Visit to a small-turbine builder: hand-over

They sell a household wind turbine for off-grid cabins and need a small three-phase permanent magnet wind generator to carry its blades. Volume is 10,000 a year.

**Output**
- 800 W into a 48 V battery at no more than 850 rpm, continuously, at 40 °C in the wind that drives the blades.
- Three leads run to their controller, whose terminals take 2.5 mm² at most. It rectifies, steps up low voltages in light wind, and stops the turbine by shorting the leads. Shorting must still slow it at rated power.
- It must start with 0.6 N m or less at the blades.

**Size and loads**
- Diameter 165 mm at most.
- Bracket face to back of blade hub 110 mm at most.
- Mass 5.5 kg at most, as it sits on a light mast.
- Wind thrust 300 N; blades and hub weigh 60 N.
- Outdoors for years, in rain and splashing water (IP54).

**Fits their parts**
- Blade hub: 17 mm bore, 4 to 8 mm thick, clamped by an M16 x 1.5 nut. Fitters hold the shaft with an 8 mm hex key.
- Bracket: four M6 bolts on an 80 mm circle, a 42 mm centring hole, and a 28 mm cable hole 38 mm from the axis, midway between two bolts.

**Cost and maker**
- Works cost 95 euros at most.
- Our factory builds small electric motors. It has nobody to place coils by hand, and the tooling money covers one tool set per different piece, so near-duplicate pieces are unwelcome.

**Design reasoning**

**What the blades and the battery ask**

At 750 rpm, comfortably under the 850 allowed, 800 W plus about 130 W of losses is 930 / 78.5 rad/s = 12 N m. The direct current is 800 / 48 = 16.7 A, or about 12.8 A in each lead. A shorted winding brakes hardest at low speed, about 23 N m when warm, so I size the torque path for 25 N m. Wind thrust is 300 N towards the mast.

**Direct drive, and how fat to make it**

A 3:1 gear would cut the generator's torque to 4 N m. But 0.6 N m at the blades becomes 0.2 N m behind the gear, and that must cover seals, magnetic detent and gear friction. It also brings oil and wear to a mast top. I drive the rotor directly.

Torque grows with the square of the air-gap diameter. A 75 mm stator bore would need a core of 48 x (92/75)² = 72 mm, which takes the hub-to-bracket length from 97 to 121 mm, over the limit. A 150 mm stator would fill the permitted diameter and need only 48 x (135/150)² = 39 mm of core, but its iron would weigh the same, the end turns and end walls would grow, and the length saved is not needed. The stator is 135 mm outside, 92 mm in the bore and 48 mm long.

**Twenty poles, twenty-four teeth**

Eight poles would carry about 2.5 times the flux per pole. The ring behind the slots would grow from 3.3 to about 8 mm and add 0.8 kg, again too much. In 24 slots the coils would also span three teeth and need placing by hand or with an inserting machine. With 20 poles in 24 slots each coil sits on one tooth, so a needle winds it through the 3.5 mm slot mouth and no end turns cross.

The magnetic detent repeats every 360 / 120 = 3°. The magnets stand in two rows 1.5° apart, so one row's detent opposes the other's. Each rotor packet has its poles 0.75° off its keyway, and turning the second packet over gives the 1.5°. One stamping tool serves both.

**Turns: light wind against heat**

Each phase has eight coils of 16 turns. With an estimated 0.387 mWb through each turn, 4.44 x 125 Hz x 128 x 0.000387 = 27.5 V a phase at 750 rpm. Four 0.8 mm strands give 2.0 mm² and 12.8 / 2.0 = 6.4 A/mm². Copper fills about half of the room inside the slot liner.

Charging without voltage step-up starts at about 550 rpm. Twenty turns would bring that to 440, but in the same slot they raise resistance by (20/16)² and copper loss from about 95 to 148 W. I stay with 16 and rely on the controller's step-up in light wind.

**Getting 130 W out through the case**

The core sits directly in turned seats of the aluminium case. An extruded finned tube with two machined end plates would mean three pieces and two sealed joints. The cost aim favours two pressure die castings in A380 that meet at mid-length. Each has 68 fins, 3.5 mm high, which run along the draw. Two short cups also lose only 0.6 mm a side to 1° of draft, where one 75 mm cup would lose 1.3 mm.

Rim, stator seat and bearing seat of each shell are turned in one chucking, which keeps the 0.8 mm air gap even. The rear shell is shrunk on the core with 0.1 mm of interference; the front one slides on with 0.05 mm of play. The four case screws lie in notches of the core and key it if the warm shell loosens.

**Keeping rain out without a soft joint**

The shells meet metal to metal inside a 137 mm diameter. The EPDM gasket lies outside that land in a 1.6 mm gap and is 2 mm thick when free, so its squeeze is always a fifth. The front seat is 1 mm deeper than the core needs, so the core's length cannot hold the joint open. Bonded seals lie under the screw heads, thread locker seals the screws' tapped ends, the bearings are sealed, and the gland grips each lead in its own hole.

**Thrust and hub clamping**

Thrust runs through the 6203 front bearing into a 3 mm shoulder of the front shell, then presses the shells together, so the case screws do not carry it. A circlip holds the bearing forwards. The 6202 rear bearing floats against a wave washer.

At 60 N m beyond its running torque the nut would clamp with about 60 / (0.2 x 0.016) = 19 kN. With friction of 0.15 at a 10 mm mean radius, each face between hub and shaft collar would hold about 28 N m. That exceeds 25 N m, though not by much. A slipping hub can loosen the nut and shed the blades, so the nut gets 80 N m beyond its running torque: 25 kN, and about 37 N m a face. A cold winding, though, brakes with up to about 26 N m, and the first peak of a sudden short is higher still: that peak has to be worked out, and the clamped hub tested for slip under it, before release. The 8 mm socket has to be tested at that, running torque included. A 7 mm spacer keeps the hub 1.35 mm clear of the boss. The shaft is stainless steel 420, turned from bar bought quenched and tempered, with ground seats.

**Rotor weight**

Windows between six spokes take about 1.1 kg out of the two packets. Solid packets would bring the generator to about 6.1 kg. The 40 magnets are identical plain arcs, glued between locating ribs and magnetised afterwards. At 1500 rpm each pulls outward with about 8 N on 280 mm² of glue, so no band is needed.

**Insulation made for a needle winder**

Moulded PBT-GF30 end caps cover the core's ends, and one shape fits both. Aramid liners and phase papers are cut from the roll, the 1 mm wedges from sheet. The wound stator is dipped in varnish and baked whole.

**Bought parts**

Bearings, circlip, wave washer, key, screws and seals, gland, hub nut and washer are bought. The case screws, M4 x 75, are longer than the common stock range and need a firm source. The leads are AWG14, 2.1 mm².

**Order of assembly**

1. Fit caps and liners, wind, add wedges and phase papers, join the phases and leads, varnish.
2. Key and press the packets on the shaft, glue the magnets, magnetise, balance.
3. Heat the rear shell to 120 °C and drop the stator in, with the leads out through the gland hole. Fit gland and wave washer.
4. Fit the front bearing and circlip in the front shell, press the rotor in, then press on the rear bearing.
5. Stick on the gasket and lower the front half on a guided press, because the magnets pull hard sideways. Fit seals and screws.
6. Run on the hub nut; pack spacer and washer loose, with a card that tells the fitters to give the nut 80 N m beyond its running torque.

**Check against the brief**

- 800 W by 850 rpm: estimated at 750; to be tested.
- Continuous at 40 °C: winding rise estimated at 50 K in wind; to be tested. In still air I expect only about 600 W.
- Starting torque 0.6 N m: to be tested, seals included.
- Braking at rated power: missed. At 750 rpm the short-circuit current is about 42 A, and 3 x 42² x 0.19 ohm / 78.5 = 13 N m against 12 from the blades. A cold winding has about 0.15 ohm and carries 45 A, which gives 3 x 45² x 0.15 / 78.5 = 12 N m, so a plain short may not slow the turbine at all. The controller must short the leads before the turbine overspeeds. Until the turbine slows, it must do so through 0.4 ohm a lead, which leaves about 32 A and 3 x 32² x 0.59 / 78.5 = 23 N m; the builder has to add these resistors.
- Diameter: met, 150 mm over the fins against 165.
- Hub to bracket: met, 97.4 mm against 110.
- Mass: met, 4.95 kg calculated against 5.5.
- Thrust and blade weight: met. 300 N on the bearing shoulder is about 1 MPa, where A380 yields at about 160, and the 6203 has a static rating of about 4.75 kN. The blades' 60 N acts 17 mm ahead of the front bearing's middle and bends the shaft's 16.5 mm neck with about 2 MPa; the nut adds 25 kN / 214 mm² = 117 MPa, and the steel yields at about 500.
- IP54: to be tested.
- Outdoors for years: not shown. Grease and seal life of the bearings has to be worked out, and the zinc-plated nut on its stainless shaft tested for corrosion.
- Hub: met for 4 to 8 mm with the washer, with full nut engagement: the tip stands 0.65 mm out of the nut on the thickest hub, and the thread runs 1.35 mm past its seat on the thinnest; the 8 mm socket is to be tested at 80 N m plus the nut's running torque, and release waits until it passes.
- Bracket: met. Four M6 threads on the 80 mm circle are 11 mm deep, the pilot is 42 x 3 mm, and the gland's 21 mm corners, 38 mm from the axis, pass the 28 mm cable hole. The case screws end 2 mm short of the bracket.
- Terminals: met, 2.1 mm² against 2.5.
- 95 euros: not costed; prices at 10,000 a year have to be gathered and summed before release. Two die castings, one packet stamping, one cap moulding and needle winding serve it.
- Tooling and labour: met; packets and caps are each one shape, the two shells differ and need a die each, and no coil is placed by hand.

One more weakness: unloaded and cold, the leads pass 50 V above about 750 rpm, so the turbine must be stopped before anyone opens them. Opening them also ends the short that holds it, so a lockable switch must short them on the generator's side.

**Still open**

The model that follows has neither of these, and both hold up release until the builder agrees to fit them:

- Braking resistors: each takes 32² x 0.4 = 410 W while the turbine slows, and about 35² x 0.4 = 490 W when the generator is cold. How long that lasts with the builder's blades, and at what speed the controller bridges the resistors, has to be worked out with him and then tested.
- Lockable switch: it must carry the short-circuit current of about 45 A in each lead. Its place between generator and controller has to be settled with the builder.

design.py (build123d, millimetres) builds the pieces and their assembly, and ends with product, the parts list, where each made piece names the folder of its shop programs. Its other words: bodies: what moves as one, the first standing still; joins: how the copies of a body hold; joints: a tree, each at 0 in the pose drawn; after: joints that move first; flexible: thin and springy; order: each copy with the way it comes from, and how far; show: about six seconds of the product at work; stands: false if it is held, hung or bolted down; mounted: what a wall, door or bench holds; comes_out: pulls right out; along: threaded on before the wire is fixed; beside: lies by the product; part_of: the larger machine; in_place: wound, tied or threaded where it sits; yearly: how many are made in a year; spec: the ratings, loads, sizes and flows of such a product; harnesses: wires and cables with their ends, holds and runs, cut to length.

FILE: design.py
"""Three-phase permanent magnet alternator for a small wind turbine: 20 poles, 24 slots, 800 W into 48 V at 750 rpm."""
from functools import cache
from math import cos, lcm, radians, sin, tan

from build123d import *


# Pieces are built along z, which is the shaft; z = 0 is the middle of the seam.
# Shells
BODY_D, BODY_L = 150, 75
SEAM = 1.6
RIM_Z, FACE_Z = SEAM / 2, BODY_L / 2
FIN_H = 3.5
DRUM_R = BODY_D / 2 - FIN_H
FIN_PITCH, FIN_FLANK, FIN_TIP_R, FIN_BLEND, FIN_END_R = 5, 7, 1.2, 0.8, 1.2
FIN_END_CENTRE = (BODY_D / 2 - 1.7, FACE_Z - 1.1)
DRAFT, CORE_DRAFT = 1, 1.6
SCREW_RIB_R, SCREW_RIB_CREST = 7.5, 74.2
BOSS_D, BOSS_H, BOSS_DRAFT, BOSS_EDGE, BOSS_BLEND = 48.5, 11, 4, 1.5, 4
BOSS_Z = FACE_Z + BOSS_H
END_WALL, STOCK = 3, 0.5  # end walls, and stock a side on machined faces
INNER_R, COLUMN_R, CAST_BLEND = 66.2, 5.5, 0.9  # beyond the stator's seat, with a column round each screw
FLOOR_Z, PARTING_Z = FACE_Z - END_WALL, RIM_Z - STOCK
RIBS, RIB_W, RIB_R, RIB_STEP, HUB_WALL, HUB_DRAFT, HUB_BLEND = 8, 3, 44, 1, 4, 2.5, 1.5  # ribbed bearing hub
STOP_R = 68.5  # inside it the shells meet metal to metal, which sets the gasket's squeeze
GASKET_T, GASKET_WEB = 2, 3.1  # free thickness, squeezed by a fifth
GASKET_R = STOP_R + GASKET_WEB

# Mount: four bare pads tapped M6 on an 80 circle, round a 42 pilot; the bracket lies on them clear of the case screws
MOUNTS, MOUNT_R, MOUNT_D, MOUNT_PITCH, MOUNT_THREAD, MOUNT_DRILLED, MOUNT_CORE_D = 4, 40, 6, 1, 11, 13, 4.4
PAD_D, PAD_H, PAD_INSIDE, PAD_RIB_R = 13.5, 10, 2.5, 66
REAR_BOSS_D, REGISTER_D, REGISTER_H = 44.5, 42, 3
MOUNT_Z = FACE_Z + PAD_H
REAR_BOSS_Z = MOUNT_Z + REGISTER_H

# Cable gland M16 x 1.5, with an insert that clamps each lead in a hole of its own
OUTLET_R, OUTLET_PAD_D, OUTLET_CORE_D = 38, 25, 13.5
GLAND_D, GLAND_PITCH, GLAND_THREAD, GLAND_AF, GLAND_H, GLAND_BORE = 16, 1.5, 6, 18, 21, 10
GLAND_HEXAGONS, DOME_D, DOME_EDGE = [(0, 5), (6, 13.5)], 17, 3
INSERT_D, INSERT_Z, INSERT_L, LEAD_R, LEAD_HOLE = 12.2, 10, 9, 2.6, 3.5

# Case screws ISO 4762 M4
SCREWS, SCREW_R, SCREW_D, SCREW_L, SCREW_PITCH = 4, 68, 4, 75, 0.7
HEAD_D, HEAD_H, HEAD_KEY, HEAD_SOCKET = 7, 4, 3, 2.2
SINK_D, SINK_DEPTH, SINK_EDGE, CLEAR_D = 8.5, 9, 0.6, 4.5
HEAD_SEAL_T = 1
TAPPED_L, TAP_CORE_D = 9, 2.5  # thread in the rear shell
SINK_Z, TAPPED_Z = FACE_Z - SINK_DEPTH, FACE_Z - TAPPED_L
HEAD_Z = SINK_Z + HEAD_SEAL_T

# Bearings ISO 15: 6203-2RS C3 in front, behind a DIN 472 circlip with the standard's edge margin
FRONT_BORE, FRONT_RING, FRONT_D, FRONT_W = 17, 24.4, 40, 12
CLIP_T, GROOVE_D, GROOVE_W, GROOVE_MARGIN = 1.75, 42.5, 1.85, 3.8
CLIP_W, CLIP_EYE_R, CLIP_EYE_D, CLIP_HOLE, CLIP_EYE_ANGLE, CLIP_TURN = 3.9, 18, 5.4, 2.5, 20, -15
CLIP_Z = BOSS_Z - GROOVE_MARGIN - GROOVE_W
FRONT_Z = CLIP_Z - FRONT_W
SHOULDER_D, SHOULDER_Z = 35, FRONT_Z - END_WALL
REAR_BORE, REAR_RING, REAR_D, REAR_W, REAR_Z = 15, 21.4, 35, 11, FLOOR_Z  # 6202-2RS C3, floating
WAVE_D, WAVE_BORE, WAVE_T, WAVE_H, WAVE_BITE = 34.6, 29, 0.4, 1.7, 0.2  # 3.8 high when free, presses with 60 N
POCKET_Z, POCKET_RELIEF_D = REAR_Z + REAR_W + WAVE_H, 27
RING_T, BALL_R, RACE_DEPTH, SEAL_GAP, BOUGHT_EDGE = 2.5, 3, 1.2, 0.1, 0.4
BEARING_GRIP, PRESS, SLIDE, LEAD_IN = 0.01, 0.03, 0.03, 0.4  # journals m5
HOUSING_D, POCKET_D = FRONT_D - 0.015, REAR_D + 0.02  # M6 and G7

# Stator: a coil round each tooth; the case screws lie in notches of its back and key it
STATOR_D, STATOR_BORE, STACK, LAMINATION = 135, 92, 48, 0.5
SLOTS, TOOTH_W, SLOT_TOP, SLOT_CENTRE, MOUTH = 24, 5, 47, 59, 3.5
PAPER_T, WEDGE_W, WEDGE_T, CUT_CORNER = 0.25, 6.6, 1, 0.5
CAP_T, CAP_PLAY, FINGER_R, FINGER_T, FINGER_W, FINGER_H = 1.5, 0.7, 46.8, 1.4, 4.5, 3  # end caps, clear of the shells' cast walls
PHASES, POLES, TURNS, STRANDS, WIRE_D = 3, 20, 16, 4, 0.8  # 8 coils and 128 turns a phase, class H enamel
TURN_H, TURN_OUT, TURN_EDGE = 5, 60, 2.5  # end turns
SEAT_PLAY, SEAT_SHRINK = 0.05, 0.1  # the front shell slides on the core; the rear one is shrunk on at 120 C
STACK_PLAY = 2 * LAMINATION  # room ahead of the core, whose ends stay as stamped
CORE_Z, FRONT_SEAT_D, REAR_SEAT_D = STACK / 2, STATOR_D + SEAT_PLAY, STATOR_D - SEAT_SHRINK
CAP_R = INNER_R - CAP_PLAY
SLOT_PITCH, PAIRS = 360 / SLOTS, SLOTS // 2
SLOT_ROUND = SLOT_CENTRE * sin(radians(SLOT_PITCH / 2)) - TOOTH_W / 2
TURN_IN, TURN_Z = SLOT_TOP + WEDGE_T, CORE_Z + CAP_T
COIL_Z, PAPER_W = TURN_Z + TURN_H, SLOT_CENTRE + SLOT_ROUND - PAPER_T - TURN_IN
FIRST_TEETH, TRACKS, TRACK_Z = (10, 12, 14), (51.5, 54.5, 57.5), 32  # where each phase starts, and its crossovers lie
TAIL_R, TAIL_Z, STAR_TIES, STAR_ANGLE = 44, 29.5, (120, 90, 60, 30), 12  # the finishes, on their way to the star joint
# Warm, through a plain rectifier into 48 V: charging starts at 550 rpm; 400 W at 660, 800 W at 750, 1000 W at 790.
# Below 550 rpm the charge controller steps the voltage up. The shaft takes 12 Nm at 800 W; shorted, it brakes with 13 Nm there and 23 Nm at 250 rpm.
RPM, PHASE_VOLTS, PHASE_AMPS = 750, 27.5, 12.8  # unloaded volts: 4.44 x 125 Hz x 128 turns x 0.387 mWb linked by each

# Rotor: two rows of magnets, half a cogging period apart
AIR_GAP, MAGNET_T, MAGNET_W, MAGNET_L, GLUE, MAGNET_PLAY = 0.8, 3.5, 11.8, 23.8, 0.1, 0.3
ROTOR_BORE, LOCATOR_H, ROTOR_YOKE, ROTOR_HUB_D, SPOKES, SPOKE_W, SPOKE_BLEND = 20, 1, 4, 32, 6, 4, 3
KEY_W, KEY_L, KEY_Z, KEY_DEPTH, HUB_KEYWAY = 6, 50, -6, 3.5, 2.8  # DIN 6885 A; it enters each packet before the seat grips
KEYWAY_W, HUB_KEYWAY_W = KEY_W - PRESS, KEY_W + 0.1  # P9 in the shaft, free in the stamped packets
MAGNET_R = STATOR_BORE / 2 - AIR_GAP
ROW_TURN = 360 / lcm(SLOTS, POLES) / 4
KEY_PLANE = Plane((ROTOR_BORE / 2 - KEY_DEPTH, 0, KEY_Z), (0, 0, 1), (1, 0, 0))

# Shaft: M16 x 1.5 nose with a socket for an 8 mm key, and the DIN 985 nut that clamps the turbine's hub
TIP_Z, NOSE_D, NOSE_L, NOSE_PITCH, THREAD_L, NOSE_CHAMFER = 77.5, 16, 24, 1.5, 22, 1
SOCKET_AF, SOCKET_MOUTH = 8.1, 10  # ISO 4762: 8.025 to 8.175
SOCKET_DEPTH, PILOT_D, PILOT_DEPTH, CENTRE_DEPTH = 10, 8.2, 13, 3
COLLAR_D, RELIEF_W, RELIEF_DEPTH = 23, 2, 0.25
NUT_AF, NUT_CORNERS, NUT_H, NUT_HEX_H, NUT_CROWN_D, NUT_ROLL, NUT_MOUTH, NUT_Z = 24, 27, 16, 11.5, 23, 2, 18, 64
SPACER_D, SPACER_BORE, SPACER_L = 24, 17.1, 7  # supplied loose: it stands on the inner ring and holds the hub clear of the boss
WASHER_D, WASHER_BORE, WASHER_T = 30, 17, 3  # ISO 7089, supplied loose: it goes between hub and nut
NOSE_Z, END_Z = TIP_Z - NOSE_L, -REAR_Z - REAR_W
REAR_JOURNAL = (REAR_BORE + BEARING_GRIP, END_Z, -REAR_Z - RELIEF_W)  # diameter, from, to
ROTOR_LEAD = (ROTOR_BORE - SLIDE, -REAR_Z, -CORE_Z)
ROTOR_SEAT = (ROTOR_BORE + PRESS, -CORE_Z, CORE_Z - RELIEF_W)
FRONT_JOURNAL = (FRONT_BORE + BEARING_GRIP, FRONT_Z + RELIEF_W, CLIP_Z)
HUB_SEAT = (FRONT_BORE - SLIDE, CLIP_Z, NOSE_Z)
RELIEFS = [(d - 2 * RELIEF_DEPTH, z, z + RELIEF_W) for d, z in ((REAR_BORE, REAR_JOURNAL[2]), (ROTOR_BORE, ROTOR_SEAT[2]), (FRONT_BORE, FRONT_Z))]
SHAFT_STEPS = [REAR_JOURNAL, ROTOR_LEAD, ROTOR_SEAT, (COLLAR_D, CORE_Z, FRONT_Z), FRONT_JOURNAL, HUB_SEAT, (NOSE_D, NOSE_Z, TIP_Z), *RELIEFS]

AXIS_H = (BODY_D / 2 - FIN_TIP_R) * cos(radians(FIN_PITCH)) + FIN_TIP_R
FRONT = Location((0, 0, AXIS_H), (0, -90, 0))
REAR = FRONT * Rot(180, 0, 0)
LEAD_FALL = Vector(1, 0, -0.2)
SPACER_AT, WASHER_AT = (80, 95), (50, 95)


def polar(r, angle):
    return r * cos(radians(angle)), r * sin(radians(angle))


def round_bar(d, z0, z1, taper=0, blend=0):
    """Diameter d at z0, narrowing by the taper on its way to z1, where its edge may be rounded."""
    end = d - 2 * abs(z1 - z0) * tan(radians(taper))
    with BuildPart() as bar:
        with BuildSketch(Plane.XZ):
            Polygon((0, z0), (d / 2, z0), (end / 2, z1), (0, z1), align=None)
        revolve(axis=Axis.Z)
        if blend:
            fillet(rims(bar, end, z1), blend)
    return bar.part


def rims(part, d, z):
    """The round edges of diameter d at the height z."""
    return part.edges().filter_by(GeomType.CIRCLE).filter_by(lambda e: abs(2 * e.radius - d) < 0.2 and abs(e.arc_center.Z - z) < 0.01)


def corners(sketch, r0, r1):
    """The corners that lie between two radii."""
    return sketch.vertices().filter_by(lambda v: r0 - 0.01 < Vector(v.X, v.Y).length < r1 + 0.01)


def upright(part):
    return part.faces().filter_by(lambda f: abs(f.normal_at().Z) < 0.1)


def shell_hollow():
    with BuildPart() as hollow:
        with BuildSketch(Plane.XY.offset(CORE_Z - STOCK)) as outline:
            Circle(INNER_R)
            with PolarLocations(SCREW_R, SCREWS):
                Circle(COLUMN_R, mode=Mode.SUBTRACT)
            fillet(corners(outline, INNER_R, INNER_R), HUB_BLEND)
        extrude(amount=FLOOR_Z - CORE_Z + STOCK)
        draft(upright(hollow), Plane.XY.offset(CORE_Z), CORE_DRAFT)
        fillet(hollow.faces().sort_by(Axis.Z)[-1].edges(), CAST_BLEND)
        add(round_bar(STATOR_D - 2 * STOCK, -STOCK, CORE_Z - STOCK, CORE_DRAFT))
    return hollow.part


@cache
def finned_cup():
    """What both die castings have in common: 68 fins, four screw ribs and a full seat for the stator."""
    with BuildSketch() as fin:
        with BuildLine():
            tip = CenterArc((BODY_D / 2 - FIN_TIP_R, 0), FIN_TIP_R, FIN_FLANK - 90, 180 - 2 * FIN_FLANK)
            Polyline(tip @ 1, tip @ 1 + (tip % 1) * FIN_H, tip @ 0 - (tip % 0) * FIN_H, tip @ 0)
        make_face()
    with BuildSketch() as quarter:
        Circle(DRUM_R)
        with PolarLocations(SCREW_RIB_CREST - SCREW_RIB_R, SCREWS):
            Circle(SCREW_RIB_R)
        with Locations([Rot(0, 0, angle) for angle in range(FIN_PITCH, 90, FIN_PITCH)]):
            add(fin.sketch)
        Rectangle(BODY_D, BODY_D, align=Align.MIN, mode=Mode.INTERSECT)
        fillet(corners(quarter, DRUM_R, DRUM_R + FIN_H / 2), FIN_BLEND)
    with BuildPart() as cup:
        with BuildSketch(Plane.XY.offset(PARTING_Z)):
            with PolarLocations(0, SCREWS):
                add(quarter.sketch)
        extrude(amount=FACE_Z - PARTING_Z)
        draft(upright(cup), Plane.XY.offset(RIM_Z), DRAFT)
        with BuildSketch(Plane.XZ):  # rounded ends of the fins
            with Locations(FIN_END_CENTRE):
                Rectangle(2 * FIN_END_R, 2 * FIN_END_R, align=Align.MIN)
                Circle(FIN_END_R, mode=Mode.SUBTRACT)
        revolve(axis=Axis.Z, mode=Mode.SUBTRACT)
        add(round_bar(2 * (STOP_R + STOCK), PARTING_Z, -STOCK, BOSS_DRAFT))
        add(shell_hollow(), mode=Mode.SUBTRACT)
    return cup.part


def rib(height, level, length):
    """It stands on z = 0 and runs along x, level at first, then sloping into its wall."""
    with BuildPart() as web:
        with BuildSketch(Plane.YZ) as section:
            Trapezoid(RIB_W, height, 90 - HUB_DRAFT, align=(Align.CENTER, Align.MIN))
            Rectangle(2 * RIB_W, END_WALL / 2, align=(Align.CENTER, Align.MAX))
            fillet(section.vertices().group_by(Axis.Y)[1].sort_by(Axis.X)[1:3], CAST_BLEND)
        extrude(amount=length)
        with BuildSketch(Plane.XZ):
            Polygon((level, height), (length, 0), (length, height), align=None)
        extrude(amount=RIB_W, both=True, mode=Mode.SUBTRACT)
    return web.part


def front_casting():
    hub_d = FRONT_D + 2 * HUB_WALL
    with BuildPart() as boss:
        add(round_bar(2 * (RIB_R + RIB_W), FLOOR_Z, FACE_Z))
        add(round_bar(hub_d, FLOOR_Z, SHOULDER_Z, HUB_DRAFT))
        fillet(rims(boss, hub_d, FLOOR_Z), HUB_BLEND)
        with Locations(Pos(0, 0, FLOOR_Z) * Rot(180, 0, 0)), PolarLocations(0, RIBS, 180 / RIBS):
            add(rib(FLOOR_Z - SHOULDER_Z - RIB_STEP, hub_d / 2, RIB_R))
        add(round_bar(BOSS_D, FACE_Z, BOSS_Z, BOSS_DRAFT, BOSS_EDGE))
        fillet(rims(boss, BOSS_D, FACE_Z), BOSS_BLEND)
    with BuildPart() as cored:
        add(round_bar(FRONT_D - 2 * STOCK, BOSS_Z, FRONT_Z + STOCK, HUB_DRAFT, CAST_BLEND))
        add(round_bar(SHOULDER_D, SHOULDER_Z, FRONT_Z + STOCK, HUB_DRAFT))
        with PolarLocations(SCREW_R, SCREWS):
            add(round_bar(SINK_D, FACE_Z, SINK_Z, HUB_DRAFT))
            add(round_bar(CLEAR_D, SINK_Z, -STOCK, -DRAFT))
    with BuildPart() as casting:
        add([finned_cup(), boss.part])
        add(cored.part, mode=Mode.SUBTRACT)
        fillet(rims(casting, SINK_D, FACE_Z), SINK_EDGE)
    return casting.part


def mounts():
    return PolarLocations(MOUNT_R, MOUNTS, 180 / MOUNTS)


def rear_casting():
    with BuildPart() as back:
        add(round_bar(2 * TURN_OUT, FLOOR_Z, FACE_Z))
        add(round_bar(REAR_BOSS_D, FACE_Z, REAR_BOSS_Z, BOSS_DRAFT, BOSS_EDGE))
        with mounts():
            add(round_bar(PAD_D, FACE_Z, MOUNT_Z + STOCK, BOSS_DRAFT))
            add(round_bar(PAD_D, FLOOR_Z, FLOOR_Z - PAD_INSIDE, 45, CAST_BLEND))
        with Locations((-OUTLET_R, 0)):
            add(round_bar(OUTLET_PAD_D, FACE_Z, MOUNT_Z + STOCK, BOSS_DRAFT))
        fillet([edge for d in (REAR_BOSS_D, PAD_D, OUTLET_PAD_D) for edge in rims(back, d, FACE_Z)], HUB_BLEND)
        with Locations((0, 0, FACE_Z)), PolarLocations(0, MOUNTS, 180 / MOUNTS):
            add(rib(PAD_H - RIB_STEP, MOUNT_R, PAD_RIB_R))
    with BuildPart() as cored:
        add(round_bar(REAR_D - 2 * STOCK, REAR_Z, POCKET_Z - STOCK, HUB_DRAFT, CAST_BLEND))
        add(round_bar(POCKET_RELIEF_D, POCKET_Z - STOCK, REAR_BOSS_Z - END_WALL, HUB_DRAFT, STOCK))
        with Locations((-OUTLET_R, 0)):
            add(round_bar(OUTLET_CORE_D, MOUNT_Z + STOCK, FACE_Z, HUB_DRAFT))
            add(round_bar(GLAND_D + STOCK, FACE_Z, FLOOR_Z, -30))  # flared for the leads
        with mounts():
            add(round_bar(MOUNT_CORE_D, MOUNT_Z + STOCK, MOUNT_Z - MOUNT_DRILLED, HUB_DRAFT))
        with PolarLocations(SCREW_R, SCREWS):
            add(round_bar(TAP_CORE_D, TAPPED_Z, FACE_Z, -CORE_DRAFT))
            add(round_bar(CLEAR_D, TAPPED_Z, -STOCK, -DRAFT))
    with BuildPart() as casting:
        add([finned_cup(), back.part])
        add(cored.part, mode=Mode.SUBTRACT)
    return casting.part


def stator_seat(d, depth):
    """Radius and z along the turned lead-in, seat and shoulder."""
    return [(d / 2 + LEAD_IN, 0), (d / 2, LEAD_IN), (d / 2, depth), (TURN_OUT, depth)]


def turned_mouth(d, depth):
    """What the lathe takes from a shell for the gasket's step, the stop and the stator's seat."""
    with BuildPart() as cut:
        with BuildSketch(Plane.XZ):
            Polygon((TURN_OUT, -SEAM), (BODY_D, -SEAM), (BODY_D, RIM_Z), (STOP_R, RIM_Z), (STOP_R, 0), *stator_seat(d, depth), align=None)
        revolve(axis=Axis.Z)
    return cut.part


def make_front_shell():
    with BuildPart() as bore:
        add(round_bar(HOUSING_D, FRONT_Z, BOSS_Z))
        add(round_bar(GROOVE_D, CLIP_Z, CLIP_Z + GROOVE_W))
        add(round_bar(HOUSING_D, BOSS_Z - LEAD_IN, BOSS_Z, -45))
    with BuildPart() as shell:
        add(front_casting())
        add([turned_mouth(FRONT_SEAT_D, CORE_Z + STACK_PLAY), bore.part], mode=Mode.SUBTRACT)
    return shell.part


def make_rear_shell():
    with BuildPart() as cuts:
        with BuildSketch(Plane.XY.offset(MOUNT_Z)):
            Circle(DRUM_R)
            Circle(REGISTER_D / 2, mode=Mode.SUBTRACT)
        extrude(amount=REGISTER_H)
        add(round_bar(POCKET_D, REAR_Z, POCKET_Z))
        add(round_bar(POCKET_D, REAR_Z + LEAD_IN, REAR_Z, -45))
        with PolarLocations(SCREW_R, SCREWS):
            add(round_bar(SCREW_D, TAPPED_Z, FACE_Z))
        with mounts():
            add(round_bar(MOUNT_D, MOUNT_Z, MOUNT_Z - MOUNT_THREAD))
            add(round_bar(MOUNT_D - MOUNT_PITCH, MOUNT_Z, MOUNT_Z - MOUNT_DRILLED))
        with Locations((-OUTLET_R, 0)):
            add(round_bar(GLAND_D, MOUNT_Z, FACE_Z))
    with BuildPart() as shell:
        add(rear_casting())
        add([turned_mouth(REAR_SEAT_D, CORE_Z), cuts.part], mode=Mode.SUBTRACT)
    return shell.part


def make_gasket():
    """It lies round the stop and passes outside the screws."""
    with BuildPart() as gasket:
        with BuildSketch():
            Circle(GASKET_R)
            with PolarLocations(SCREW_R, SCREWS):
                Circle(CLEAR_D / 2 + GASKET_WEB)
                Circle(CLEAR_D / 2, mode=Mode.SUBTRACT)
            Circle(STOP_R, mode=Mode.SUBTRACT)
        extrude(amount=GASKET_T / 2, both=True)
    return gasket.part


def slot_flank(top, inset=0):
    """The ends of a slot's straight side, which lies along a parallel-sided tooth."""
    lean, off = radians(SLOT_PITCH / 2), TOOTH_W / 2 + inset
    return Vector(top, top * tan(lean) - off / cos(lean)), Vector(SLOT_CENTRE, 0) + polar(SLOT_ROUND - inset, 90 + SLOT_PITCH / 2)


def slot_section(top, inset=0):
    near, far = slot_flank(top, inset)
    with BuildSketch() as section:
        with BuildLine():
            Polyline(far, near, (near.X, -near.Y), (far.X, -far.Y))
            ThreePointArc((far.X, -far.Y), (SLOT_CENTRE + SLOT_ROUND - inset, 0), far)
        make_face()
    return section.sketch


def slots():
    return PolarLocations(0, SLOTS, SLOT_PITCH / 2)


def lamination(r, notch_r):
    with BuildSketch() as sheet:
        Circle(r)
        Circle(STATOR_BORE / 2, mode=Mode.SUBTRACT)
        with slots():
            add(slot_section(SLOT_TOP), mode=Mode.SUBTRACT)
            with Locations((SLOT_TOP, 0)):
                Rectangle(MOUTH, MOUTH, mode=Mode.SUBTRACT)
        with PolarLocations(SCREW_R, SCREWS):
            Circle(notch_r, mode=Mode.SUBTRACT)
    return sheet.sketch


def make_stator_core(d=STATOR_D):
    with BuildPart() as core:
        extrude(lamination(d / 2, CLEAR_D / 2), amount=CORE_Z, both=True)
    return core.part


def make_end_cap():
    """It keeps the wire off the core's edges, and a finger on each tooth keeps the coil out of the bore."""
    with BuildPart() as cap:
        with BuildSketch() as plate:
            add(lamination(CAP_R, COLUMN_R + CAP_PLAY))
            fillet(corners(plate, CAP_R, CAP_R), HUB_BLEND - CAP_PLAY)
        extrude(amount=CAP_T)
        with BuildSketch(Plane.XY.offset(CAP_T)):
            with PolarLocations(FINGER_R, SLOTS):
                RectangleRounded(FINGER_T, FINGER_W, CUT_CORNER)
        extrude(amount=FINGER_H, taper=DRAFT)
    return cap.part


def make_slot_liner():
    with BuildPart() as liner:
        with BuildSketch():
            add(slot_section(SLOT_TOP))
            add(slot_section(SLOT_TOP, PAPER_T), mode=Mode.SUBTRACT)
        extrude(amount=TURN_Z, both=True)
    return liner.part


def make_slot_wedge():
    with BuildPart() as wedge:
        with BuildSketch(Plane.YZ.offset(SLOT_TOP)):
            RectangleRounded(WEDGE_W, 2 * TURN_Z, CUT_CORNER)
        extrude(amount=WEDGE_T)
    return wedge.part


def make_phase_paper():
    """It parts two phases in their common slot and between their end turns."""
    with BuildPart() as paper:
        with BuildSketch(Plane.XZ):
            with Locations((TURN_IN + PAPER_W / 2, 0)):
                RectangleRounded(PAPER_W, 2 * COIL_Z, CUT_CORNER)
        extrude(amount=PAPER_T / 2, both=True)
    return paper.part


def make_coil_pair():
    """Two neighbouring teeth, wound in opposite senses; every third pair belongs to the same phase."""
    with BuildPart() as coil:
        with BuildSketch():
            Polygon((TURN_IN, 0), (DRUM_R, 0), polar(DRUM_R, SLOT_PITCH), polar(TURN_IN, SLOT_PITCH), align=None)
        extrude(amount=COIL_Z, both=True)
        fillet(coil.edges().filter_by(Plane.XY), TURN_EDGE)
    with BuildSketch() as sides:
        with PolarLocations(0, 3, -SLOT_PITCH, 3 * SLOT_PITCH):
            add(slot_section(TURN_IN, PAPER_T))
    with BuildPart() as pair:
        with BuildSketch():
            Circle(TURN_OUT)
            RegularPolygon(TURN_IN, SLOTS, major_radius=False, rotation=SLOT_PITCH / 2, mode=Mode.SUBTRACT)
            add(sides.sketch)
        extrude(amount=COIL_Z, both=True)
        with BuildSketch():  # the teeth
            Circle(DRUM_R)
            add(sides.sketch, mode=Mode.SUBTRACT)
        extrude(amount=TURN_Z, both=True, mode=Mode.SUBTRACT)
        add(coil.part + coil.part.mirror(Plane.XZ), mode=Mode.INTERSECT)
        with PolarLocations(TURN_OUT, 2, -SLOT_PITCH, 4 * SLOT_PITCH):  # room for the phase papers
            Box(2 * PAPER_W, PAPER_T, BODY_L, mode=Mode.SUBTRACT)
    return pair.part


def make_rotor_packet(bore=ROTOR_BORE):
    """The keyway stands a little off a pole, so that the second packet, turned over, is offset by twice as much."""
    seat_r = MAGNET_R - MAGNET_T - GLUE
    with BuildSketch() as windows:
        Circle(seat_r - ROTOR_YOKE)
        Circle(ROTOR_HUB_D / 2, mode=Mode.SUBTRACT)
        with PolarLocations(seat_r / 2, SPOKES):
            Rectangle(seat_r, SPOKE_W, mode=Mode.SUBTRACT)
        fillet(windows.vertices(), SPOKE_BLEND)
    with BuildPart() as packet:
        with BuildSketch():
            Circle(seat_r + LOCATOR_H)
            with PolarLocations(seat_r, POLES, ROW_TURN):
                Rectangle(MAGNET_T, MAGNET_W + MAGNET_PLAY, mode=Mode.SUBTRACT)
            Circle(seat_r)
            Circle(bore / 2, mode=Mode.SUBTRACT)
            Rectangle(ROTOR_BORE / 2 + HUB_KEYWAY, HUB_KEYWAY_W, align=(Align.MIN, Align.CENTER), mode=Mode.SUBTRACT)
            add(windows.sketch, mode=Mode.SUBTRACT)
        extrude(amount=CORE_Z)
    return packet.part


def make_magnet():
    with BuildPart() as magnet:
        with BuildSketch(Plane.XY.offset(CORE_Z / 2)):
            Circle(MAGNET_R)
            Circle(MAGNET_R - MAGNET_T, mode=Mode.SUBTRACT)
            Rectangle(2 * MAGNET_R, MAGNET_W, align=(Align.MIN, Align.CENTER), mode=Mode.INTERSECT)
        extrude(amount=MAGNET_L / 2, both=True)
    return magnet.part


def make_shaft():
    with BuildPart() as shaft:
        for d, z0, z1 in SHAFT_STEPS:
            add(round_bar(d, z0, z1))
        chamfer(rims(shaft, NOSE_D, TIP_Z), NOSE_CHAMFER)
        chamfer(rims(shaft, FRONT_BORE, NOSE_Z), (FRONT_BORE - NOSE_D) / 2 - SLIDE)
        for d, z in (REAR_BORE, END_Z), (ROTOR_BORE, -REAR_Z), (COLLAR_D, CORE_Z), (COLLAR_D, FRONT_Z):
            chamfer(rims(shaft, d, z), LEAD_IN)
        add(round_bar(PILOT_D, TIP_Z, TIP_Z - PILOT_DEPTH), mode=Mode.SUBTRACT)
        chamfer(rims(shaft, PILOT_D, TIP_Z), (SOCKET_MOUTH - PILOT_D) / 2)
        with BuildSketch(Plane.XY.offset(TIP_Z)):
            RegularPolygon(SOCKET_AF / 2, 6, major_radius=False)
        extrude(amount=-SOCKET_DEPTH, mode=Mode.SUBTRACT)
        with Locations((0, 0, END_Z + CENTRE_DEPTH / 2)):
            Cone(CENTRE_DEPTH * tan(radians(30)), 0, CENTRE_DEPTH, mode=Mode.SUBTRACT)
        with BuildSketch(KEY_PLANE):
            SlotOverall(KEY_L, KEYWAY_W)
        extrude(amount=KEY_W, mode=Mode.SUBTRACT)
    return shaft.part


def make_key():
    with BuildPart() as key:
        with BuildSketch():
            SlotOverall(KEY_L, KEY_W)
        extrude(amount=KEY_W)
        chamfer(key.edges().filter_by(Plane.XY), BOUGHT_EDGE)
    return key.part


def make_inner_ring(bore, ring, width):
    with BuildPart() as inner:
        add(round_bar(ring, 0, width))
        Hole(bore / 2)
        chamfer(rims(inner, bore, 0) + rims(inner, bore, width), BOUGHT_EDGE)
        with Locations((0, 0, width / 2)):
            Torus(ring / 2 + BALL_R - RACE_DEPTH, BALL_R + SLIDE, mode=Mode.SUBTRACT)
    return inner.part


def make_outer_ring(ring, d, width):
    """With the row of balls, and the two seals, which lie a little below the faces."""
    with BuildPart() as outer:
        add(round_bar(d, 0, width))
        chamfer(outer.edges().filter_by(GeomType.CIRCLE), BOUGHT_EDGE)
        Hole(d / 2 - RING_T)
        add(round_bar(d - 2 * RING_T, BOUGHT_EDGE, width - BOUGHT_EDGE))
        Hole(ring / 2 + SEAL_GAP)
        with Locations((0, 0, width / 2)):
            Torus(ring / 2 + BALL_R - RACE_DEPTH, BALL_R)
    return outer.part


def make_circlip():
    with BuildPart() as clip:
        with BuildSketch():
            Circle(GROOVE_D / 2)
            with Locations((0.2 * CLIP_W, 0)):  # it thins toward its eyes
                Circle(GROOVE_D / 2 - 0.8 * CLIP_W, mode=Mode.SUBTRACT)
            Polygon((0, 0), polar(GROOVE_D, -CLIP_EYE_ANGLE), polar(GROOVE_D, CLIP_EYE_ANGLE), align=None, mode=Mode.SUBTRACT)
            with Locations(polar(CLIP_EYE_R, -CLIP_EYE_ANGLE), polar(CLIP_EYE_R, CLIP_EYE_ANGLE)):
                Circle(CLIP_EYE_D / 2)
                Circle(CLIP_HOLE / 2, mode=Mode.SUBTRACT)
        extrude(amount=CLIP_T)
    return clip.part


def make_wave_washer():
    swing = (WAVE_H + WAVE_BITE - WAVE_T) / 2
    waves = [Edge.make_spline([(*polar(d / 2, a), swing * (1 + cos(radians(3 * a)))) for a in range(0, 360, 10)], periodic=True) for d in (WAVE_BORE, WAVE_D)]
    with BuildPart() as washer:
        extrude(Face.make_surface_from_curves(*waves), amount=WAVE_T, dir=(0, 0, 1))
    return washer.part


def make_cable_gland():
    """Body and dome nut, done up."""
    with BuildPart() as gland:
        add(round_bar(GLAND_D, -GLAND_THREAD, 0))
        add(round_bar(DOME_D, 0, GLAND_H, blend=DOME_EDGE))
        for z0, z1 in GLAND_HEXAGONS:
            with BuildSketch(Plane.XY.offset(z0)):
                RegularPolygon(GLAND_AF / 2, 6, major_radius=False)
            extrude(amount=z1 - z0)
        Hole(GLAND_BORE / 2)
        add(round_bar(INSERT_D, INSERT_Z, INSERT_Z + INSERT_L), mode=Mode.SUBTRACT)
    return gland.part


def make_gland_insert():
    with BuildPart() as insert:
        add(round_bar(INSERT_D, 0, INSERT_L))
        with PolarLocations(LEAD_R, PHASES):
            Hole(LEAD_HOLE / 2)
    return insert.part


def plain_ring(d, bore, length, edge=0):
    with BuildPart() as ring:
        add(round_bar(d, 0, length))
        if edge:
            chamfer(ring.edges().filter_by(GeomType.CIRCLE), edge)
        Hole(bore / 2)
    return ring.part


def make_screw_seal():
    return plain_ring(HEAD_D, CLEAR_D, HEAD_SEAL_T)


def make_hub_spacer():
    return plain_ring(SPACER_D, SPACER_BORE, SPACER_L, LEAD_IN)


def make_hub_washer():
    return plain_ring(WASHER_D, WASHER_BORE, WASHER_T)


def make_case_screw():
    with BuildPart() as screw:
        add(round_bar(HEAD_D, 0, HEAD_H))
        add(round_bar(SCREW_D, -SCREW_L, 0))
        chamfer(rims(screw, HEAD_D, HEAD_H) + rims(screw, SCREW_D, -SCREW_L), BOUGHT_EDGE)
        with BuildSketch(Plane.XY.offset(HEAD_H)):
            RegularPolygon(HEAD_KEY / 2, 6, major_radius=False)
        extrude(amount=-HEAD_SOCKET, mode=Mode.SUBTRACT)
    return screw.part


def make_hub_nut():
    with BuildPart() as nut:
        add(round_bar(NUT_CORNERS, 0, NUT_HEX_H))
        chamfer(nut.edges().filter_by(GeomType.CIRCLE), (NUT_CORNERS - NUT_CROWN_D) / 2)
        with BuildSketch():
            RegularPolygon(NUT_AF / 2, 6, major_radius=False)
        extrude(amount=NUT_HEX_H, mode=Mode.INTERSECT)
        add(round_bar(NUT_CROWN_D, NUT_HEX_H, NUT_H))
        fillet(rims(nut, NUT_CROWN_D, NUT_H), NUT_ROLL)
        with Locations((0, 0, NUT_H)):
            CounterBoreHole(NOSE_D / 2, NUT_MOUTH / 2, NUT_ROLL / 2)
    return nut.part


def behind(r, angle, z):
    """A point in the rear shell; the angle counts from the top."""
    return list((REAR * Pos(*polar(r, angle), z)).position)


def lead_hole(phase, z):
    return list((REAR * Pos(-OUTLET_R, 0, z) * Pos(polar(LEAD_R, (1 - phase) * 360 / PHASES))).position)


def sweep_of(*points):
    """Points along the easy curve that a lead takes outside."""
    curve = Edge.make_spline([Vector(point) for point in points], tangents=[Vector(1, 0, 0), LEAD_FALL])
    return [list(curve @ (n / 10)) for n in range(1, 10)]


def round_axis(angle):
    """The way round the shaft at that angle."""
    return [0, *polar(-1, angle)]


def tail(tooth, r, z, toward, by="lead"):
    """Where the wire leaves the coil of a tooth, and the point that it heads for."""
    at = behind(r, tooth * SLOT_PITCH, z)
    return {"on": COILS[tooth % SLOTS // 2], "by": by, "at": at, "out": list((Vector(toward) - Vector(at)).normalized())}


def crossover(phase, count):
    """The phase's wire runs on in a sleeve from one pair of coils to its next, on a track of its own."""
    r, leaves = TRACKS[phase], FIRST_TEETH[phase] + 1 + 2 * PHASES * count
    enters = leaves + 2 * PHASES - 1
    way = [behind(r, (tooth + 0.5) * SLOT_PITCH, TRACK_Z) for tooth in range(leaves, enters)]
    return {"name": f"Crossover {'UVW'[phase]}{count + 1}", "after": PAPERS[-1],
            "ends": {"a": tail(leaves, r, COIL_Z, way[0]), "b": tail(enters, r, COIL_Z, way[-1])},
            "holds": {"tie": tied(r, (leaves + 2) * SLOT_PITCH, TRACK_Z)},
            "runs": [{"via": ["a", 0, *way[:2], "tie", 0, *way[2:], "b"], "dressed": True}],
            "wires": [[f"{'UVW'[phase]}{count + 1}", "a.1", "b.1", SLEEVED, PHASE_AMPS]]}


def tied(r, angle, z):
    coil = COILS[round(angle / SLOT_PITCH) % SLOTS // 2]
    return {"by": "glue", "on": coil, "at": behind(r, angle, z), "along": round_axis(angle)}  # laced to the end turns, then varnished


def nut_turn(z):
    """Degrees that bring the hub nut's face to z."""
    return (NUT_Z - z) * 360 / NOSE_PITCH


def copies(name, count):
    return [f"{name}-{n + 1}" for n in range(count)]


if __name__ == "__main__":
    cap, liner, wedge, pair, paper = make_end_cap(), make_slot_liner(), make_slot_wedge(), make_coil_pair(), make_phase_paper()
    packet, magnet, screw, seal = make_rotor_packet(), make_magnet(), make_case_screw(), make_screw_seal()
    assembly = Compound(children=[
        FRONT * make_front_shell(),  # Front shell-1
        REAR * make_rear_shell(),  # Rear shell-1
        FRONT * make_gasket(),  # Gasket-1
        *[FRONT * place * Pos(0, 0, HEAD_Z) * screw for place in PolarLocations(SCREW_R, SCREWS)],  # Case screw
        *[FRONT * place * Pos(0, 0, SINK_Z) * seal for place in PolarLocations(SCREW_R, SCREWS)],  # Screw seal
        FRONT * make_stator_core(),  # Stator core-1
        *[side * Pos(0, 0, CORE_Z) * cap for side in (FRONT, REAR)],  # End cap
        *[REAR * place * liner for place in slots()],  # Slot liner
        *[REAR * place * wedge for place in slots()],  # Slot wedge
        *[REAR * place * pair for place in slots().locations[::2]],  # Coil pair
        *[REAR * place * paper for place in slots().locations[1::2]],  # Phase paper
        REAR * Pos(-OUTLET_R, 0, MOUNT_Z) * make_cable_gland(),  # Cable gland-1
        REAR * Pos(-OUTLET_R, 0, MOUNT_Z + INSERT_Z) * make_gland_insert(),  # Gland insert-1
        FRONT * make_shaft(),  # Shaft-1
        FRONT * KEY_PLANE.location * make_key(),  # Key-1
        *[side * packet for side in (FRONT, REAR)],  # Rotor packet
        *[side * place * magnet for side in (FRONT, REAR) for place in PolarLocations(0, POLES, ROW_TURN)],  # Magnet
        FRONT * Pos(0, 0, FRONT_Z) * make_inner_ring(FRONT_BORE, FRONT_RING, FRONT_W),  # Front bearing inner ring-1
        FRONT * Pos(0, 0, FRONT_Z) * make_outer_ring(FRONT_RING, FRONT_D, FRONT_W),  # Front bearing outer ring-1
        FRONT * Pos(0, 0, CLIP_Z) * Rot(0, 0, CLIP_TURN) * make_circlip(),  # Circlip-1
        REAR * Pos(0, 0, REAR_Z) * make_inner_ring(REAR_BORE, REAR_RING, REAR_W),  # Rear bearing inner ring-1
        REAR * Pos(0, 0, REAR_Z) * make_outer_ring(REAR_RING, REAR_D, REAR_W),  # Rear bearing outer ring-1
        REAR * Pos(0, 0, POCKET_Z - WAVE_H) * make_wave_washer(),  # Wave washer-1
        FRONT * Pos(0, 0, NUT_Z) * make_hub_nut(),  # Hub nut-1
        Pos(SPACER_AT) * make_hub_spacer(),  # Hub spacer-1
        Pos(WASHER_AT) * make_hub_washer(),  # Hub washer-1
    ])

LINERS, WEDGES, CAPS = copies("Slot liner", SLOTS), copies("Slot wedge", SLOTS), copies("End cap", 2)
COILS, PAPERS = copies("Coil pair", PAIRS), copies("Phase paper", PAIRS)
MAGNETS, PACKETS, CASE_SCREWS = copies("Magnet", 2 * POLES), copies("Rotor packet", 2), copies("Case screw", SCREWS)
AHEAD, ASTERN = [-1, 0, 0], [1, 0, 0]
BEARING_VARIANT = "2RS C3"  # sealed, with the greater clearance that the m5 journals need
GLAND = "brass cable gland M16 x 1.5 with three-hole insert, 3 x 3.5 to 4 mm, IP68"
SLEEVED = "2 mm2 PTFE white"  # the winding's own wire in a sleeve
LAST_TEETH = [(tooth - 2 * PHASES + 1) % SLOTS for tooth in FIRST_TEETH]
# Phase, free length to the gland, a point on the way, the end
LEADS = [("U", 48, [160, -3, 40], [295, -5, 27]),
         ("V", 40, [130, 0, 49], [295, 0, 36]),
         ("W", 48, [150, 3, 39], [295, 5, 17])]

product = {
    "name": "Permanent magnet wind generator",
    "yearly": 10000,
    "pieces": {
        "Front shell": {"folder": "front_shell", "material": "aluminium A380", "finish": "white paint"},  # powder coat
        "Rear shell": {"folder": "rear_shell", "material": "aluminium A380", "finish": "white paint"},  # powder coat
        "Gasket": {"folder": "gasket", "material": "rubber EPDM", "finish": "black rubber"},
        "Stator core": {"folder": "stator_core", "material": "electrical steel M400-50A", "finish": "steel"},
        "Slot liner": {"folder": "slot_liner", "material": "aramid paper", "finish": "#e6dcc0 plastic", "flexible": True},
        "Slot wedge": {"folder": "slot_wedge", "material": "aramid paper", "finish": "#e6dcc0 plastic"},
        "Phase paper": {"folder": "phase_paper", "material": "aramid paper", "finish": "#e6dcc0 plastic"},
        "End cap": {"folder": "end_cap", "material": "PBT-GF30 V0", "finish": "black plastic"},
        "Coil pair": {"folder": "coil_pair", "material": "copper winding", "finish": "copper"},  # every second pair is wound the other way round
        "Shaft": {"folder": "shaft", "material": "stainless steel 420", "finish": "stainless steel"},  # bar sold quenched and tempered
        "Rotor packet": {"folder": "rotor_packet", "material": "electrical steel M400-50A", "finish": "steel"},
        "Magnet": {"folder": "magnet", "material": "magnet NdFeB", "finish": "nickel"},  # N42SH, north and south outward in turn
        "Hub spacer": {"folder": "hub_spacer", "material": "stainless steel 304", "finish": "stainless steel"},
        "Hub washer": {"bought": "ISO7089 M16"},
        "Cable gland": {"bought": GLAND, "material": "brass", "finish": "nickel-plated", "grams": 25,
                        "threads": [{"male": True, "d": GLAND_D, "pitch": GLAND_PITCH, "from": [0, 0, 0], "to": [0, 0, -GLAND_THREAD]}]},
        "Gland insert": {"bought": GLAND, "material": "rubber", "finish": "black rubber", "grams": 1},
        "Screw seal": {"bought": "bonded seal M4, 4.5 x 7 x 1, stainless with nitrile lip", "material": "stainless steel 304", "finish": "stainless steel", "grams": 0.2},
        "Key": {"bought": "parallel key DIN6885 A 6 x 6 x 50, steel C45", "material": "steel C45", "finish": "bright steel", "grams": 14},
        "Front bearing inner ring": {"bought": "BEARING 6203", "variant": BEARING_VARIANT},
        "Front bearing outer ring": {"bought": "BEARING 6203", "variant": BEARING_VARIANT, "material": "steel", "finish": "black plastic"},
        "Rear bearing inner ring": {"bought": "BEARING 6202", "variant": BEARING_VARIANT},
        "Rear bearing outer ring": {"bought": "BEARING 6202", "variant": BEARING_VARIANT, "material": "steel", "finish": "black plastic"},
        "Circlip": {"bought": "bore circlip DIN 472 40 x 1.75, groove 42.5 x 1.85", "material": "spring steel", "finish": "blackened spring steel", "grams": 5},
        "Wave washer": {"bought": "wave spring washer for bearing 6202, 34.6 x 29 x 0.4, 60 N", "material": "spring steel", "finish": "bright steel",
                        "grams": 0.9, "flexible": True},
        "Case screw": {"bought": "ISO4762 M4x75", "material": "stainless steel 304", "finish": "stainless steel"},
        "Hub nut": {"bought": "nylon-insert lock nut DIN 985 M16 x 1.5", "material": "steel", "finish": "zinc steel", "grams": 33,
                    "threads": [{"male": False, "d": NOSE_D, "pitch": NOSE_PITCH, "from": [0, 0, 0], "to": [0, 0, NUT_H - NUT_ROLL / 2]}]},
    },
    "bodies": {"stator": ["Rear shell-1"],
               "rotor": ["Shaft-1", "Key-1", *PACKETS, *MAGNETS, "Front bearing inner ring-1", "Rear bearing inner ring-1"],
               "nut": ["Hub nut-1"]},
    "joins": [
        ["Stator core-1", "Rear shell-1", "press"],  # shrunk in
        ["Front bearing outer ring-1", "Front shell-1", "press"],  # with retaining compound, which holds it when the shell is warm
        ["Circlip-1", "Front shell-1", "snap"],
        ["Gasket-1", "Rear shell-1", "glue"],  # self-adhesive on one side
        *[[screw, "Rear shell-1", "glue"] for screw in CASE_SCREWS],  # removable thread locker, which also seals them
        *[[copy, "Stator core-1", "glue"] for copy in CAPS + LINERS + WEDGES],  # the wound stator is dipped in varnish as a whole
        *[[copy, coil, "glue"] for coil, liner, paper in zip(COILS, LINERS[::2], PAPERS) for copy in (liner, paper)],
        *[[copy, "Shaft-1", "press"] for copy in ("Key-1", *PACKETS, "Front bearing inner ring-1", "Rear bearing inner ring-1")],
        *[[magnet, PACKETS[n // POLES], "glue"] for n, magnet in enumerate(MAGNETS)],  # heat-cured epoxy
    ],
    "joints": [{"name": "spin", "type": "hinge", "on": "stator", "moves": "rotor", "at": [0, 0, AXIS_H], "axis": ASTERN},
               {"name": "tighten", "type": "screw", "on": "rotor", "moves": "nut", "at": [0, 0, AXIS_H], "axis": ASTERN, "pitch": NOSE_PITCH,
                "range": [nut_turn(TIP_Z), nut_turn(TIP_Z - THREAD_L)], "comes_out": True}],  # in use the turbine's hub stops it before the thread ends
    "order": [
        {"group": "wound stator", "steps": [
            {"put": ["Stator core-1"]},
            {"put": CAPS[:1], "from": AHEAD, "travel": 10},
            {"put": CAPS[1:], "from": ASTERN, "travel": 10},
            {"put": LINERS, "from": AHEAD, "travel": 60},
            *[{"put": COILS[phase::PHASES], "in_place": "wound"} for phase in range(PHASES)],
            {"put": WEDGES, "from": AHEAD, "travel": 65},
            {"put": PAPERS, "from": AHEAD, "travel": 65}]},
        {"group": "magnet rotor", "steps": [  # then magnetised and balanced as a whole
            {"put": ["Shaft-1"]},
            {"put": ["Key-1"], "from": [0, 0, 1], "travel": 10},
            *[{"put": [packet], "from": ASTERN, "travel": 75} for packet in PACKETS],
            {"put": MAGNETS[:POLES], "from": AHEAD, "travel": 80},
            {"put": MAGNETS[POLES:], "from": ASTERN, "travel": 50}]},
        {"group": "front half", "steps": [
            {"put": ["Front shell-1"]},
            {"put": ["Front bearing outer ring-1", "Front bearing inner ring-1"], "from": AHEAD, "travel": 20},
            {"put": ["Circlip-1"], "from": AHEAD, "travel": 10},
            {"put": ["@magnet rotor"], "from": ASTERN, "travel": 85},  # a sleeve backs the inner ring
            {"put": ["Rear bearing inner ring-1", "Rear bearing outer ring-1"], "from": ASTERN, "travel": 15}]},
        {"put": ["Rear shell-1"]},
        {"put": ["@wound stator"], "from": AHEAD, "travel": 40},
        {"put": ["Cable gland-1", "Gland insert-1"], "from": ASTERN, "travel": 15},
        {"put": ["Wave washer-1"], "from": AHEAD, "travel": 85},
        {"put": ["Gasket-1"], "from": AHEAD, "travel": 40},
        {"put": ["@front half"], "from": AHEAD, "travel": 80},  # on a guided press, which holds the nose in a collet and the rear shell by its pilot
        {"put": copies("Screw seal", SCREWS), "from": AHEAD, "travel": 15},
        {"put": CASE_SCREWS, "from": AHEAD, "travel": 90},
        {"put": ["Hub nut-1"], "from": AHEAD, "travel": 20},
        {"put": ["Hub spacer-1", "Hub washer-1"], "from": [0, 1, 0], "travel": 40},
    ],
    "harnesses": [
        *[crossover(phase, count) for phase in range(PHASES) for count in range(PAIRS // PHASES - 1)],
        {"name": "Star joint", "after": PAPERS[-1],
         "ends": {**{p: tail(tooth, TURN_IN, TAIL_Z, behind(TAIL_R, (tooth - 0.5) * SLOT_PITCH, COIL_Z)) for p, tooth in zip("UVW", LAST_TEETH)},
                  "star": {"by": "splice", "at": behind(TAIL_R - 1, STAR_ANGLE, COIL_Z), "along": round_axis(STAR_ANGLE + 180)}},
         "holds": {name: tied(TAIL_R, angle, COIL_Z) for name, angle in zip("abcd", STAR_TIES)},
         "runs": [["W", 13, "a", 25, "b", 25, "c", 25, "d", 15, "star"], ["V", 13, "b"], ["U", 13, "c"]],
         "wires": [["N", f"{p}.1", "star.1", SLEEVED, PHASE_AMPS] for p in "UVW"]},
        *[{"name": f"Lead {p}", "after": "Cable gland-1",  # soldered, sleeved and varnished with the coils, and only fed out at this step
           "ends": {"start": tail(FIRST_TEETH[n], TURN_IN + 1, COIL_Z, lead_hole(n, FLOOR_Z), "solder"),
                    "controller": {"by": "open", "at": end, "out": list(-LEAD_FALL)}},
           "holds": {"outlet": {"by": "Gland insert-1", "at": lead_hole(n, MOUNT_Z + INSERT_Z + INSERT_L / 2), "along": ASTERN}},
           "runs": [["start", free, lead_hole(n, MOUNT_Z - GLAND_THREAD), "outlet"],
                    {"via": ["outlet", 0, *sweep_of(lead_hole(n, MOUNT_Z + GLAND_H), bow, end), "controller"], "dressed": True}],
           "wires": [[p, "start.1", "controller.1", "AWG14 silicone red", PHASE_AMPS]]} for n, (p, free, bow, end) in enumerate(LEADS)],
    ],
    "show": [{"move": {"tighten": nut_turn(TIP_Z - NUT_H - NOSE_PITCH)}, "seconds": 1.5}, {"move": {"spin": 180}, "seconds": 1.5},
             {"move": {"spin": 1440}, "seconds": 3, "steady": True}],
    "stands": False,
    "mounted": ["Rear shell-1"],
    "beside": ["Hub spacer-1", "Hub washer-1"],
    "part_of": "small wind turbine",
    # Volts and watts are direct, at the battery behind the separate rectifier; amps and hertz are those of each lead
    "spec": {"volts": 48, "watts": 800, "amps": PHASE_AMPS, "hz": POLES * RPM / 120, "ka": 0.045, "watts_lost": 130, "cooling": "air", "ip": 54, "grams": 4950,
             "size": [None, BODY_D, BODY_D],
             "mates": [["Shaft-1", "M16x1.5"], ["Rear shell-1", "PCD 80"], ["Rear shell-1", "M6"], ["Cable gland-1", "gland M16"]],
             "loads": [{"joint": "spin", "newton_metres": 25}, {"on": "Shaft-1", "newtons": 300, "way": ASTERN},  # braking by short circuit, wind thrust
                       {"on": "Shaft-1", "newtons": 60, "way": [0, 0, -1], "at": [-NOSE_Z, 0, AXIS_H]}]},  # weight of hub and blades
}
